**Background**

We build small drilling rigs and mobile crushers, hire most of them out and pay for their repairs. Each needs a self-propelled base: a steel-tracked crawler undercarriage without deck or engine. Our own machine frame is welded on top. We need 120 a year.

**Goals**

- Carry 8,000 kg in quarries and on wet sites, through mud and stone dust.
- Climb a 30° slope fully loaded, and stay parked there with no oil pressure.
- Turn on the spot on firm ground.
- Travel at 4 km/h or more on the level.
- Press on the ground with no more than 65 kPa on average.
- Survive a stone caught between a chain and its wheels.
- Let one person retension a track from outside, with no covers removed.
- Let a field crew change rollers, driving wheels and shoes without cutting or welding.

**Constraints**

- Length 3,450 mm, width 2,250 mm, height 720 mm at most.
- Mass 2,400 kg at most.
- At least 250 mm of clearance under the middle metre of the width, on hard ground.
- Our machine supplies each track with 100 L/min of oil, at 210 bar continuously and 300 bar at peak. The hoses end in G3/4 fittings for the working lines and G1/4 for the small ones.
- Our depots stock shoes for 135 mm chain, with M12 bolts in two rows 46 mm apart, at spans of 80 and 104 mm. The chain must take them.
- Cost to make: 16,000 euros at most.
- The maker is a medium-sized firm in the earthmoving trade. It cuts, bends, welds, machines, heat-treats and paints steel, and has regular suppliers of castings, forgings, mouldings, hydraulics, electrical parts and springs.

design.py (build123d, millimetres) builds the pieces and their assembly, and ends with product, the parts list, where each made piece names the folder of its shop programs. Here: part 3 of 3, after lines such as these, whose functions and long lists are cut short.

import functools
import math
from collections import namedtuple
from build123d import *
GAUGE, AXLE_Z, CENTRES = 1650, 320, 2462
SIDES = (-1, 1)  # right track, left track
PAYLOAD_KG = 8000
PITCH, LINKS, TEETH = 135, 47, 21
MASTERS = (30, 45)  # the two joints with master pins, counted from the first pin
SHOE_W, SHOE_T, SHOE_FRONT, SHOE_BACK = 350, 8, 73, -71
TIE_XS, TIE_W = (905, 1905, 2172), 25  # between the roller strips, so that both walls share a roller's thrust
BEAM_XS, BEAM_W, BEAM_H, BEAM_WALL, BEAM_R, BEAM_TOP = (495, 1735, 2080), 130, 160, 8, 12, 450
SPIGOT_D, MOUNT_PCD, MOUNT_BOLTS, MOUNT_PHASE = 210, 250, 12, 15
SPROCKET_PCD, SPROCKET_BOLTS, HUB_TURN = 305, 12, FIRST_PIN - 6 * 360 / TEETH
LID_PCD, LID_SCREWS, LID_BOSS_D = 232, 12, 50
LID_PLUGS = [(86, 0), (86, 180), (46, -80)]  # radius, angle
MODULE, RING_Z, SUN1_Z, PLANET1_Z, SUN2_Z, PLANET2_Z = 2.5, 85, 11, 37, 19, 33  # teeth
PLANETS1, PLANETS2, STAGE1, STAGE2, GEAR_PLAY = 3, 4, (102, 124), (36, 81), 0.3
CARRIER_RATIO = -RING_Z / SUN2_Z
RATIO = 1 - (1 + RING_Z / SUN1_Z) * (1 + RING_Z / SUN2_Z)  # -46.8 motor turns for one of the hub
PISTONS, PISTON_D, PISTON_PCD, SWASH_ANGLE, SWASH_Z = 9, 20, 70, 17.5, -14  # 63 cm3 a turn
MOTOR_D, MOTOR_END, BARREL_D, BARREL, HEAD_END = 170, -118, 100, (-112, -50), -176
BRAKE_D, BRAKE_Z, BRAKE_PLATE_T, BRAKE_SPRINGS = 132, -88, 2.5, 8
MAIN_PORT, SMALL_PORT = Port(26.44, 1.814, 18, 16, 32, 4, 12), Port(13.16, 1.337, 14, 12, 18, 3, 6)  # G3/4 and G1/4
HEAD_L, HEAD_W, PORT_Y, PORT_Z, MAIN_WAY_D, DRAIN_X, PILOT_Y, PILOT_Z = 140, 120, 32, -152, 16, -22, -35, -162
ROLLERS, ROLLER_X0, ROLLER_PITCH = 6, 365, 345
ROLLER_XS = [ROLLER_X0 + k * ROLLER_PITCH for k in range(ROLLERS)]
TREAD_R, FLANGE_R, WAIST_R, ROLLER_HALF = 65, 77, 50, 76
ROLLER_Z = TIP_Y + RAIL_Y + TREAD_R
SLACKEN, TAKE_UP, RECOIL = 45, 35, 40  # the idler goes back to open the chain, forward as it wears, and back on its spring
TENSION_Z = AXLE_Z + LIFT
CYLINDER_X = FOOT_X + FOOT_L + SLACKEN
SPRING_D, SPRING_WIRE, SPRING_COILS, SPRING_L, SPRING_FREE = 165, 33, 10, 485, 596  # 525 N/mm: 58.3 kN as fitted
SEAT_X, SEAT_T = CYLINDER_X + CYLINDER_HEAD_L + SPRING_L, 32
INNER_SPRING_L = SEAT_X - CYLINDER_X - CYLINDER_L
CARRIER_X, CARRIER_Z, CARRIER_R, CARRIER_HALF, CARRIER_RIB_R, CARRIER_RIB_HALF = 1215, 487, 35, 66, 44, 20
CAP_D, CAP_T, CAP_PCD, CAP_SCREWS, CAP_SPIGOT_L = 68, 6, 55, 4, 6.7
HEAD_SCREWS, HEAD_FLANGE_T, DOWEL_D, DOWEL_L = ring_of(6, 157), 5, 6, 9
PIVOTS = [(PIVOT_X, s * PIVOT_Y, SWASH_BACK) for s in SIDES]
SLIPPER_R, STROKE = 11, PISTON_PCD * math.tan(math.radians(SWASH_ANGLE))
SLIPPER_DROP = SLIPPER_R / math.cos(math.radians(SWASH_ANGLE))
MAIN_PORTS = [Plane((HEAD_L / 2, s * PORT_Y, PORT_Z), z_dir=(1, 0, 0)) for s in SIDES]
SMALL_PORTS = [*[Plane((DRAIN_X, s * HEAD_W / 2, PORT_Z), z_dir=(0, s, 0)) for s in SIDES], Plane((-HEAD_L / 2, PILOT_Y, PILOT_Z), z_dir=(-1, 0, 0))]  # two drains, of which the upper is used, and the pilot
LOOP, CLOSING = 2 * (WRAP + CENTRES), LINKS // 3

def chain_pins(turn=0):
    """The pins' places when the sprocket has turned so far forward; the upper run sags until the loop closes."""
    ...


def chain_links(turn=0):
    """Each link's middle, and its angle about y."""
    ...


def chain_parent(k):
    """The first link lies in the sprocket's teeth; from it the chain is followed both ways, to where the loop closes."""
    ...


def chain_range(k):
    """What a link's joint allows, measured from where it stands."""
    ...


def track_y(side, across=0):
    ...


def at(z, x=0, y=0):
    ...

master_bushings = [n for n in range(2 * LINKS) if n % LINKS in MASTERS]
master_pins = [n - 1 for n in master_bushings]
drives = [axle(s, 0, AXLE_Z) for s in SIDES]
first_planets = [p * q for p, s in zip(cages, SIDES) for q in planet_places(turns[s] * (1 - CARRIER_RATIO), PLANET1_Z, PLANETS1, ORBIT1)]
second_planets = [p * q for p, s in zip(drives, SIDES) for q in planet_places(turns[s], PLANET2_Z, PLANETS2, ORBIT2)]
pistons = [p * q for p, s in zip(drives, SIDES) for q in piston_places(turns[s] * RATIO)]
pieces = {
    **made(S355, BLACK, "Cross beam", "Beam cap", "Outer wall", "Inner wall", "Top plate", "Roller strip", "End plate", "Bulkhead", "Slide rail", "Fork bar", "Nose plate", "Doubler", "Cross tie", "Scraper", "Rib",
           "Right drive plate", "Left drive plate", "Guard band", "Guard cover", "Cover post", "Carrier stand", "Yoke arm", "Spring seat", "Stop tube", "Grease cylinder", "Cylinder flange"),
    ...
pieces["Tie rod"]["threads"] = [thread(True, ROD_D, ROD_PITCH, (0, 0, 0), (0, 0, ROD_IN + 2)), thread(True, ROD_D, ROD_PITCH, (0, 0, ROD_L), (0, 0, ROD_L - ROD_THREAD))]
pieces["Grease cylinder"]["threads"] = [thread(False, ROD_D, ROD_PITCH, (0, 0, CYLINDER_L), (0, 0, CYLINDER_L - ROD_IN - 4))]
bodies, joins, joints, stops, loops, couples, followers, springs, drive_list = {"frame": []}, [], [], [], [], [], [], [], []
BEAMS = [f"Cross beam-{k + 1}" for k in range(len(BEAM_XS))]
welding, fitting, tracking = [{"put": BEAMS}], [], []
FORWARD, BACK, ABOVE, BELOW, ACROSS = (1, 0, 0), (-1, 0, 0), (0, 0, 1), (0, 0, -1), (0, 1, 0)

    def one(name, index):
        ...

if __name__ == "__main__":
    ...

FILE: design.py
    def some(name, index, count):
        """The copies of the index-th set, where each set has count of them."""
        return [one(name, index * count + k) for k in range(count)]

    def put(what, way=None, travel=0):
        what = [what] if isinstance(what, str) else what
        return {"put": what, "from": list(way), "travel": travel} if way else {"put": what}

    def group(name, steps, way, travel):
        return [{"group": name, "steps": steps}, put("@" + name, way, travel)]

    def join(kind, first, *others):
        joins.extend([first, other, kind] for other in others)

    def hinge(name, on, members, place, **more):
        bodies[name] = members
        joints.append({"name": name, "type": "hinge", "on": on, "moves": name, "at": list(place), "axis": ACROSS, **more})

    def bearing_set(index, wheel, way):
        """One end of a roller or idler: what turns with the wheel, what stands with the shaft, and the steps that fit both."""
        sleeve, bush, cord, ring, turning, standing_ring, shaft_cord = (one(name, index) for name in ("Bush carrier", "Roller bush", "Carrier O ring", "Retaining ring", "Turning seal ring", "Standing seal ring", "Shaft O ring"))
        torics = some("Toric ring", index, 2)
        join("press", sleeve, wheel, bush, torics[0])  # the rubber ring is squeezed into its seat, and carries the iron one
        steps = [*group(f"bush carrier {index + 1}", [put(sleeve), put(bush, [-v for v in way], 50), put(cord, way, 25)], way, 125), put(ring, way, 75), put([turning, standing_ring, *torics], way, 75), put(shaft_cord, way, 55)]
        return [sleeve, bush, cord, ring, turning, torics[0]], [torics[1], standing_ring, shaft_cord], steps

    for i, (s, side) in enumerate(zip(SIDES, ("right", "left"))):
        OUT, IN, y = (0, s, 0), (0, -s, 0), track_y(s)
        own = lambda name, count=0: some(name, i, count) if count else one(name, i)

        # The side frame, MAG welded
        walls, strips, bulkheads, rails, ribs, caps = [own("Outer wall"), own("Inner wall")], own("Roller strip", 2), own("Bulkhead", 2), own("Slide rail", 4), own("Rib", 2), own("Beam cap", 3)
        bars, noses, ties, drive_plate = own("Fork bar", 2), own("Nose plate", 2), own("Cross tie", len(TIE_XS)), one(f"{side.title()} drive plate", 0)
        for k, wall in enumerate(walls):
            join("weld", wall, strips[k], *bulkheads, *rails[2 * k:2 * k + 2], bars[k], noses[k], own("Top plate"), own("End plate"))
            join("weld", strips[k], *ties)
        join("weld", own("Doubler"), own("Inner wall"), bulkheads[1], own("Top plate"), *rails[2:])
        join("weld", own("Top plate"), own("End plate"), bulkheads[1], own("Scraper"), own("Carrier stand"), *bars, *caps)
        join("weld", drive_plate, own("End plate"), own("Guard band"), *own("Cover post", 4))
        join("weld", own("Inner wall"), *BEAMS, *ribs)
        join("weld", own("End plate"), own("Guard band"), *ribs)  # band and drive plate carry the chain's pull together, as a channel
        join("weld", BEAMS[0], *ribs)
        for beam, cap in zip(BEAMS, caps):
            join("weld", beam, cap)
        welding += group(f"{side} side frame", [
            put(bulkheads), *group(f"{side} outer side", [put(walls[0]), put(strips[0], BELOW, 30), put([*rails[:2], bars[0]], IN, 50)], OUT, 50),
            *group(f"{side} inner side", [put(walls[1]), put(strips[1], BELOW, 30), put(own("Doubler"), OUT, 40), put([*rails[2:], bars[1]], OUT, 50)], IN, 50),
            put(own("Top plate"), ABOVE, 30), put(ties, BELOW, 30), put(noses, FORWARD, 60), put(own("End plate"), BACK, 30), put([own("Scraper"), own("Carrier stand")], ABOVE, 30), put(drive_plate, BACK, 30),
            put(own("Cover post", 4), IN, 100), put(own("Guard band"), IN, 100)], OUT, 100)
        welding += [put(caps, ABOVE, 30), put(ribs, IN, 80)]

        # Idler and tensioner. A guarded press holds the springs down while the rod's nut is run on; the set goes in before the rollers, on a jack
        blocks, arms, seat, cylinder = own("Slide block", 2), own("Yoke arm", 2), own("Spring seat"), own("Grease cylinder")
        plug = one("Oil plug", 2 * ROLLERS + i)
        steps, turning = [put(own("Idler")), put(own("Idler shaft"), OUT, 180)], [own("Idler")]
        sliding = [seat, *arms, own("Stop tube"), own("Idler shaft"), own("Spring pin"), plug, *blocks, *own("Block screw", 4)]
        for e, way in enumerate((OUT, IN)):
            wheel_parts, shaft_parts, more = bearing_set(4 * ROLLERS + 2 * i + e, own("Idler"), way)
            turning, sliding = turning + wheel_parts, sliding + shaft_parts
            join("press", blocks[e], shaft_parts[0])
            steps += [*more, put(blocks[e], way, 55)]
        join("press", own("Spring pin"), blocks[1], own("Idler shaft"))
        join("press", own("Foot pin"), own("Grease piston"))
        join("weld", seat, own("Stop tube"), *arms)
        join("press", cylinder, own("Cylinder flange"), own("Wiper"))
        steps += [put(plug, OUT, 15), put(own("Spring pin"), FORWARD, 110)]
        steps += group(f"{side} tensioner", [
            put(cylinder), put(own("Cylinder flange"), FORWARD, 200), put(own("Wear ring"), BACK, 60), put(own("Rod seal"), BACK, 30), put(own("Wiper"), BACK, 15), put(own("Tie rod"), FORWARD, 40),
            put(own("Recoil spring"), FORWARD, 560), put(own("Inner spring"), FORWARD, 400), *group(f"{side} yoke", [put(seat), put(own("Stop tube"), BACK, 20), put(arms, FORWARD, 20)], FORWARD, 350),
            put(own("Rod nut"), FORWARD, 50), put(own("Grease piston"), BACK, 110)], BACK, 60)
        fitting += [*group(f"{side} idler", [*steps, put(own("Block screw", 4), FORWARD, 140)], FORWARD, 1050), put(own("Foot pin"), BELOW, 170), put(own("Grease valve"), OUT, 110)]
        bodies[f"{side} tension"] = [cylinder, *map(own, ("Cylinder flange", "Rod seal", "Wear ring", "Wiper", "Tie rod", "Rod nut"))]
        bodies[f"{side} recoil"] = sliding
        joints += [{"name": f"{side} tension", "type": "slide", "on": "frame", "moves": f"{side} tension", "at": (CYLINDER_X, y, TENSION_Z), "axis": FORWARD, "range": (-SLACKEN, TAKE_UP),
                    "after": {f"{side} recoil": -TAKE_UP}, "holds_by": "load"},
                   {"name": f"{side} recoil", "type": "slide", "on": f"{side} tension", "moves": f"{side} recoil", "at": (SEAT_X, y, TENSION_Z), "axis": FORWARD, "range": (-RECOIL, 0)}]
        stops += [{"joint": f"{side} tension", "at": -SLACKEN, "between": [cylinder, own("Grease piston")]},
                  {"joint": f"{side} recoil", "at": 0, "between": [seat, own("Rod nut")]}, {"joint": f"{side} recoil", "at": -RECOIL, "between": [own("Stop tube"), cylinder]}]
        springs += [{"copy": own(name), "from": [f"{side} tension", (SEAT_X - length, y, TENSION_Z)], "to": [f"{side} recoil", (SEAT_X, y, TENSION_Z)]}
                    for name, length in (("Recoil spring", SPRING_L), ("Inner spring", INNER_SPRING_L))]
        hinge(f"{side} idler", f"{side} recoil", turning, (CENTRES, y, AXLE_Z))

        # Bottom rollers, centred on a ring, MAG welded at the waist and filled with oil through their shafts
        for k, x in enumerate(ROLLER_XS):
            n = i * ROLLERS + k
            halves, brackets, shaft = some("Roller half", n, 2), some("Roller bracket", n, 2), one("Roller shaft", n)
            join("weld", *halves)
            join("press", one("Waist ring", n), *halves)
            steps, turning = [put(halves[0]), put(one("Waist ring", n), IN, 15), put(halves[1], IN, 20), put(shaft, OUT, 210)], [*halves, one("Waist ring", n)]
            for e, way in enumerate((OUT, IN)):
                wheel_parts, shaft_parts, more = bearing_set(2 * n + e, halves[e], way)
                turning += wheel_parts
                join("press", brackets[e], shaft_parts[0])
                steps += [*more, put(brackets[e], way, 65), put(one("Snap ring", 2 * n + e), way, 15)]
            hinge(f"{side} roller {k + 1}", "frame", turning, (x, y, ROLLER_Z))
            fitting += [*group(f"{side} roller {k + 1}", [*steps, put(one("Oil plug", n), OUT, 15)], BELOW, 100), put(some("Roller bolt", n, 4), BELOW, 60)]

        # Carrier roller, filled with oil through its shaft
        shell, bushes, torics = own("Carrier shell"), own("Carrier bush", 2), own("Small toric ring", 2)
        join("press", shell, *bushes, torics[0])
        join("press", own("Seal collar"), own("Carrier shaft"), torics[1])
        join("clamp", own("Carrier stand"), own("Carrier shaft"))
        hinge(f"{side} carrier roller", "frame", [shell, *bushes, torics[0], *map(own, ("Small turning ring", "Thrust washer", "Carrier cap", "Cap O ring")), *own("Cap screw", CAP_SCREWS)], (CARRIER_X, y, CARRIER_Z))
        fitting += [*group(f"{side} carrier roller", [
            put(shell), put(bushes[0], IN, 55), put(bushes[1], OUT, 55), put(own("Carrier shaft"), OUT, 190), put([own("Small turning ring"), own("Small standing ring"), *torics], IN, 70), put(own("Seal collar"), IN, 55),
            put(own("Thrust washer"), OUT, 15), put(own("Cap O ring"), OUT, 10), put(own("Carrier cap"), OUT, 15), put(own("Cap screw", CAP_SCREWS), OUT, 20), put(own("Carrier plug"), IN, 15)], OUT, 60),
            put(own("Clamp screw"), FORWARD, 70)]

        # Travel drive and sprocket. Their flanges pass the torque by friction, so these faces are blasted and left bare
        hub, centre, seal_rings = own("Drive hub"), (0, y, AXLE_Z), [own("Hub seal ring"), own("Spindle seal ring")]
        hub_parts = [hub, own("Drive lid"), *own("Lid screw", LID_SCREWS), *own("Lid plug", len(LID_PLUGS)), *own("Main bearing outer ring", 2), seal_rings[0]]
        rotor_parts = [own("Motor shaft"), own("Cylinder barrel"), *own("Brake disc", 3)]
        cage_parts = [own("Planet carrier"), own("First thrust plate"), *own("First needle cage", PLANETS1), *own("Planet screw", PLANETS1 + PLANETS2)[:PLANETS1]]
        valves = [own("Counterbalance valve"), own("Speed valve")]
        fixed_parts = [*map(own, ("Drive spindle", "Port head", "Bearing nut", "Second thrust plate", "Motor bearing", "Swash plate", "Shift piston", "Valve plate", "Brake piston")), seal_rings[1],
                       *valves, *own("Swash pivot", len(PIVOTS)), *own("Main bearing inner ring", 2), *own("Second needle cage", PLANETS2), *own("Brake plate", 4), *own("Brake spring", BRAKE_SPRINGS),
                       *own("Planet screw", PLANETS1 + PLANETS2)[PLANETS1:], *own("Head screw", len(HEAD_SCREWS)), *own("Drive dowel", 4)]
        join("press", own("Drive spindle"), *own("Main bearing inner ring", 2), own("Motor bearing"), seal_rings[1])
        join("press", own("Port head"), *valves, *own("Drive dowel", 4))
        join("press", hub, *own("Main bearing outer ring", 2), seal_rings[0])
        hinge(f"{side} sprocket", "frame", [*hub_parts, own("Sprocket"), *own("Sprocket washer", SPROCKET_BOLTS), *own("Sprocket screw", SPROCKET_BOLTS)], centre)
        hinge(f"{side} motor", "frame", rotor_parts, centre)
        hinge(f"{side} planet carrier", "frame", cage_parts, centre)
        for k, name in enumerate(own("Motor piston", PISTONS)):
            place, piston = pistons[i * PISTONS + k].position, f"{side} piston {k + 1}"
            lift = s * (place.Y - y) - SWASH_Z + SLIPPER_DROP
            bodies[piston] = [name]
            joints.append({"name": piston, "type": "slide", "on": f"{side} motor", "moves": piston, "at": list(place), "axis": OUT, "range": (-STROKE / 2 - lift - 1, STROKE / 2 - lift + 1)})
            followers.append({"joint": piston, "between": [name, own("Swash plate")], "toward": 1})
        gear = lambda follows, drive, ratio, *between: couples.append({"follows": f"{side} {follows}", "drive": f"{side} {drive}", "ratio": ratio, "between": list(between), "unit": True})
        for k, name in enumerate(own("Second planet", PLANETS2)):
            hinge(f"{side} second planet {k + 1}", "frame", [name], (second_planets[i * PLANETS2 + k] * at(sum(STAGE2) / 2)).position)
            gear(f"second planet {k + 1}", "sprocket", RING_Z / PLANET2_Z, name, hub)
        gear("planet carrier", "second planet 1", -PLANET2_Z / SUN2_Z, own("Planet carrier"), own("Second planet", PLANETS2)[0])
        first_ratio = (1 - CARRIER_RATIO) * RING_Z / PLANET1_Z
        for k, name in enumerate(own("First planet", PLANETS1)):
            hinge(f"{side} first planet {k + 1}", f"{side} planet carrier", [name], (first_planets[i * PLANETS1 + k] * at(sum(STAGE1) / 2)).position)
            gear(f"first planet {k + 1}", "sprocket", first_ratio, name, hub)
        gear("motor", "first planet 1", RATIO / first_ratio, own("Motor shaft"), own("First planet", PLANETS1)[0])
        drive_list.append({"joint": f"{side} sprocket", "by": [own("Drive spindle"), own("Cylinder barrel")], "rated": 8200, "peak": 11700, "speed": 335, "brake": True})  # at 210 and 300 bar; in second speed
        unit = [*fixed_parts, *hub_parts, *rotor_parts, *own("Motor piston", PISTONS), *cage_parts, *own("First planet", PLANETS1), *own("Second planet", PLANETS2)]
        plugs = [put(name, [round(v) for v in (drives[i] * port.location).z_axis.direction], 20) for name, port in zip([*own("Main port plug", 2), *own("Small port plug", 3)], MAIN_PORTS + SMALL_PORTS)]
        fitting += [*group(f"{side} drive", [put(unit), *plugs], OUT, 320), put(own("Drive bolt", MOUNT_BOLTS), IN, 140), put(own("Sprocket"), OUT, 190), put(own("Sprocket washer", SPROCKET_BOLTS), OUT, 20),
                    put(own("Sprocket screw", SPROCKET_BOLTS), OUT, 60), put(own("Guard cover"), IN, 20), put(own("Cover bolt", 4), IN, 30)]

        # The track. A link's body: its two plates, the bushing at one end, the pin at the other, and the shoe
        def link_parts(k):
            n = i * LINKS + k
            bushing, pin = (one(f"Master {name}", masters.index(n)) if n in masters else one(f"Track {name}", n - sum(m < n for m in masters)) for name, masters in (("bushing", master_bushings), ("pin", master_pins)))
            rings = some("Master spacer", master_pins.index(n), 2) if n in master_pins else some("Joint seal", n - sum(m < n for m in master_pins), 2)
            return [one("Right link", n), one("Left link", n)], bushing, pin, rings, one("Shoe", n), some("Shoe bolt", n, 4)

        def outward(k):
            angle = math.radians(chain_links()[k][2])
            return round(math.sin(angle), 4), 0, round(math.cos(angle), 4)

        for k in [*range(CLOSING), *range(LINKS - 1, CLOSING - 1, -1)]:
            pair, bushing, pin, rings, shoe, bolts = link_parts(k)
            name, (x, z) = f"{side} link {k + 1}", chain_pins()[k if k < CLOSING else chain_parent(k)]
            join("press", bushing, *pair)
            join("press", pin, *pair)
            bodies[name] = [*pair, bushing, pin, *rings, shoe, *bolts, *some("Shoe nut", i * LINKS + k, 4)]
            joints.append({"name": name, "type": "hinge", "on": f"{side} link {chain_parent(k) + 1}" if k else f"{side} sprocket", "moves": name, "at": (x, y, z), "axis": ACROSS, "range": chain_range(k), "limp": True})
        x, z = chain_pins()[CLOSING]
        loops.append({"between": [f"{side} link {CLOSING}", f"{side} link {CLOSING + 1}"], "at": (x, y, z), "axis": ACROSS})

        def pressing(first, last):
            """Link by link: each pin passes the bushing of the link before. A master pin waits until both ends lie together."""
            steps = []
            for k in range(first - 1, last - 1, -1):
                pair, bushing, pin, rings, *_ = link_parts(k % LINKS)
                steps += [put(bushing, outward(k), 100), *([] if k + 1 in MASTERS else [put(pin, OUT, 260)])]
                steps += [put(part, (0, SIDES[n % 2], 0), 130) for n, part in enumerate(rings + pair)]
            return steps

        tracking += [*pressing(MASTERS[0], MASTERS[1] - LINKS), *group(f"{side} lower run", pressing(MASTERS[1], MASTERS[0]), BELOW, 100), put(own("Master pin", 2), OUT, 200)]
        for k in range(LINKS):  # each shoe's tail covers the lip of the one before
            nuts = some("Shoe nut", i * LINKS + k, 4)
            tracking += [put(nuts[::2], ACROSS, 150), put(nuts[1::2], (0, -1, 0), 150), *[put(part, outward(k), 50) for part in link_parts(k)[-2:]]]

    def running(turn):
        """Both tracks when the sprockets have turned so far: the shoes on the floor stay, and the frame rolls over them."""
        travel, move = turn / 360 * PITCH * TEETH / 2, {}
        swung = [(now[2] - was[2] + 90) % 360 - 90 for now, was in zip(chain_links(turn), chain_links())]
        for side in ("right", "left"):
            move |= {f"{side} sprocket": turn, f"{side} carrier roller": round(math.degrees(travel / CARRIER_R), 1),
                     **{f"{side} roller {k + 1}": round(math.degrees(travel / TREAD_R), 1) for k in range(ROLLERS)},
                     **{f"{side} link {k + 1}": round(swung[k] - (swung[chain_parent(k)] if k else turn), 4) for k in range(LINKS)}}
        return {**move, "roll": round(travel, 1)}

    FRAMES, SHOW_TURN = 72, 170
    payload = PAYLOAD_KG * 9.81

    # Supply: oil from the host machine, whose hoses pass each guard's notch to the motor's ports. There are no electrics.
    #   Ports A and B, G3/4: 300 bar, 100 L/min, through the counterbalance valve to the motor; their pressure also lifts the spring brake.
    #   Case drain, G1/4: 3 bar at most.   Two-speed pilot, G1/4: 35 bar, to the speed valve.
    #   The host's stop button drops the pressure: the counterbalance valves shut and the brakes close.
    product = {
        "name": "Steel crawler undercarriage, 8 t", "yearly": 120, "pieces": pieces, "bodies": bodies, "joins": joins, "joints": joints, "stops": stops, "loops": loops, "couples": couples,
        "followers": followers, "springs": springs, "drives": drive_list, "order": welding + fitting + tracking,
        "rolls": {"along": FORWARD, "wheels": [["right idler", "Idler-1"], ["left idler", "Idler-2"]]},
        "carries": [{"on": BEAMS, "newtons": payload}],
        "tools": [{"on": BEAMS[1], "at": (BEAM_XS[1], 0, BEAM_TOP), "payload_kg": PAYLOAD_KG}],
        "spec": {"grams": 1830000,
                 "size": [3070, GAUGE + SHOE_W, 645], "mates": [["Port head-1", "G3/4"], ["Port head-1", "G1/4"]],
                 "loads": [*[{"joint": drive["joint"], "newton_metres": drive["peak"]} for drive in drive_list], *[{"in": f"Grease cylinder-{k}", "bar": 360} for k in (1, 2)]],
                 "flows": [{"of": "oil", "bar": 300, "bore": 8, "in": (HEAD_L / 2 - MAIN_PORT.depth - 1, track_y(s, PORT_Z), AXLE_Z + up * PORT_Y),
                            "out": (0, track_y(s, MOTOR_END - 2), AXLE_Z + up * PISTON_PCD / 2)} for s in SIDES for up in SIDES]},
        "show": [{"move": running(round(SHOW_TURN * math.sin(math.pi * (n + 1) / FRAMES) ** 2, 1)), "seconds": 6 / FRAMES, "steady": True} for n in range(FRAMES)],
    }
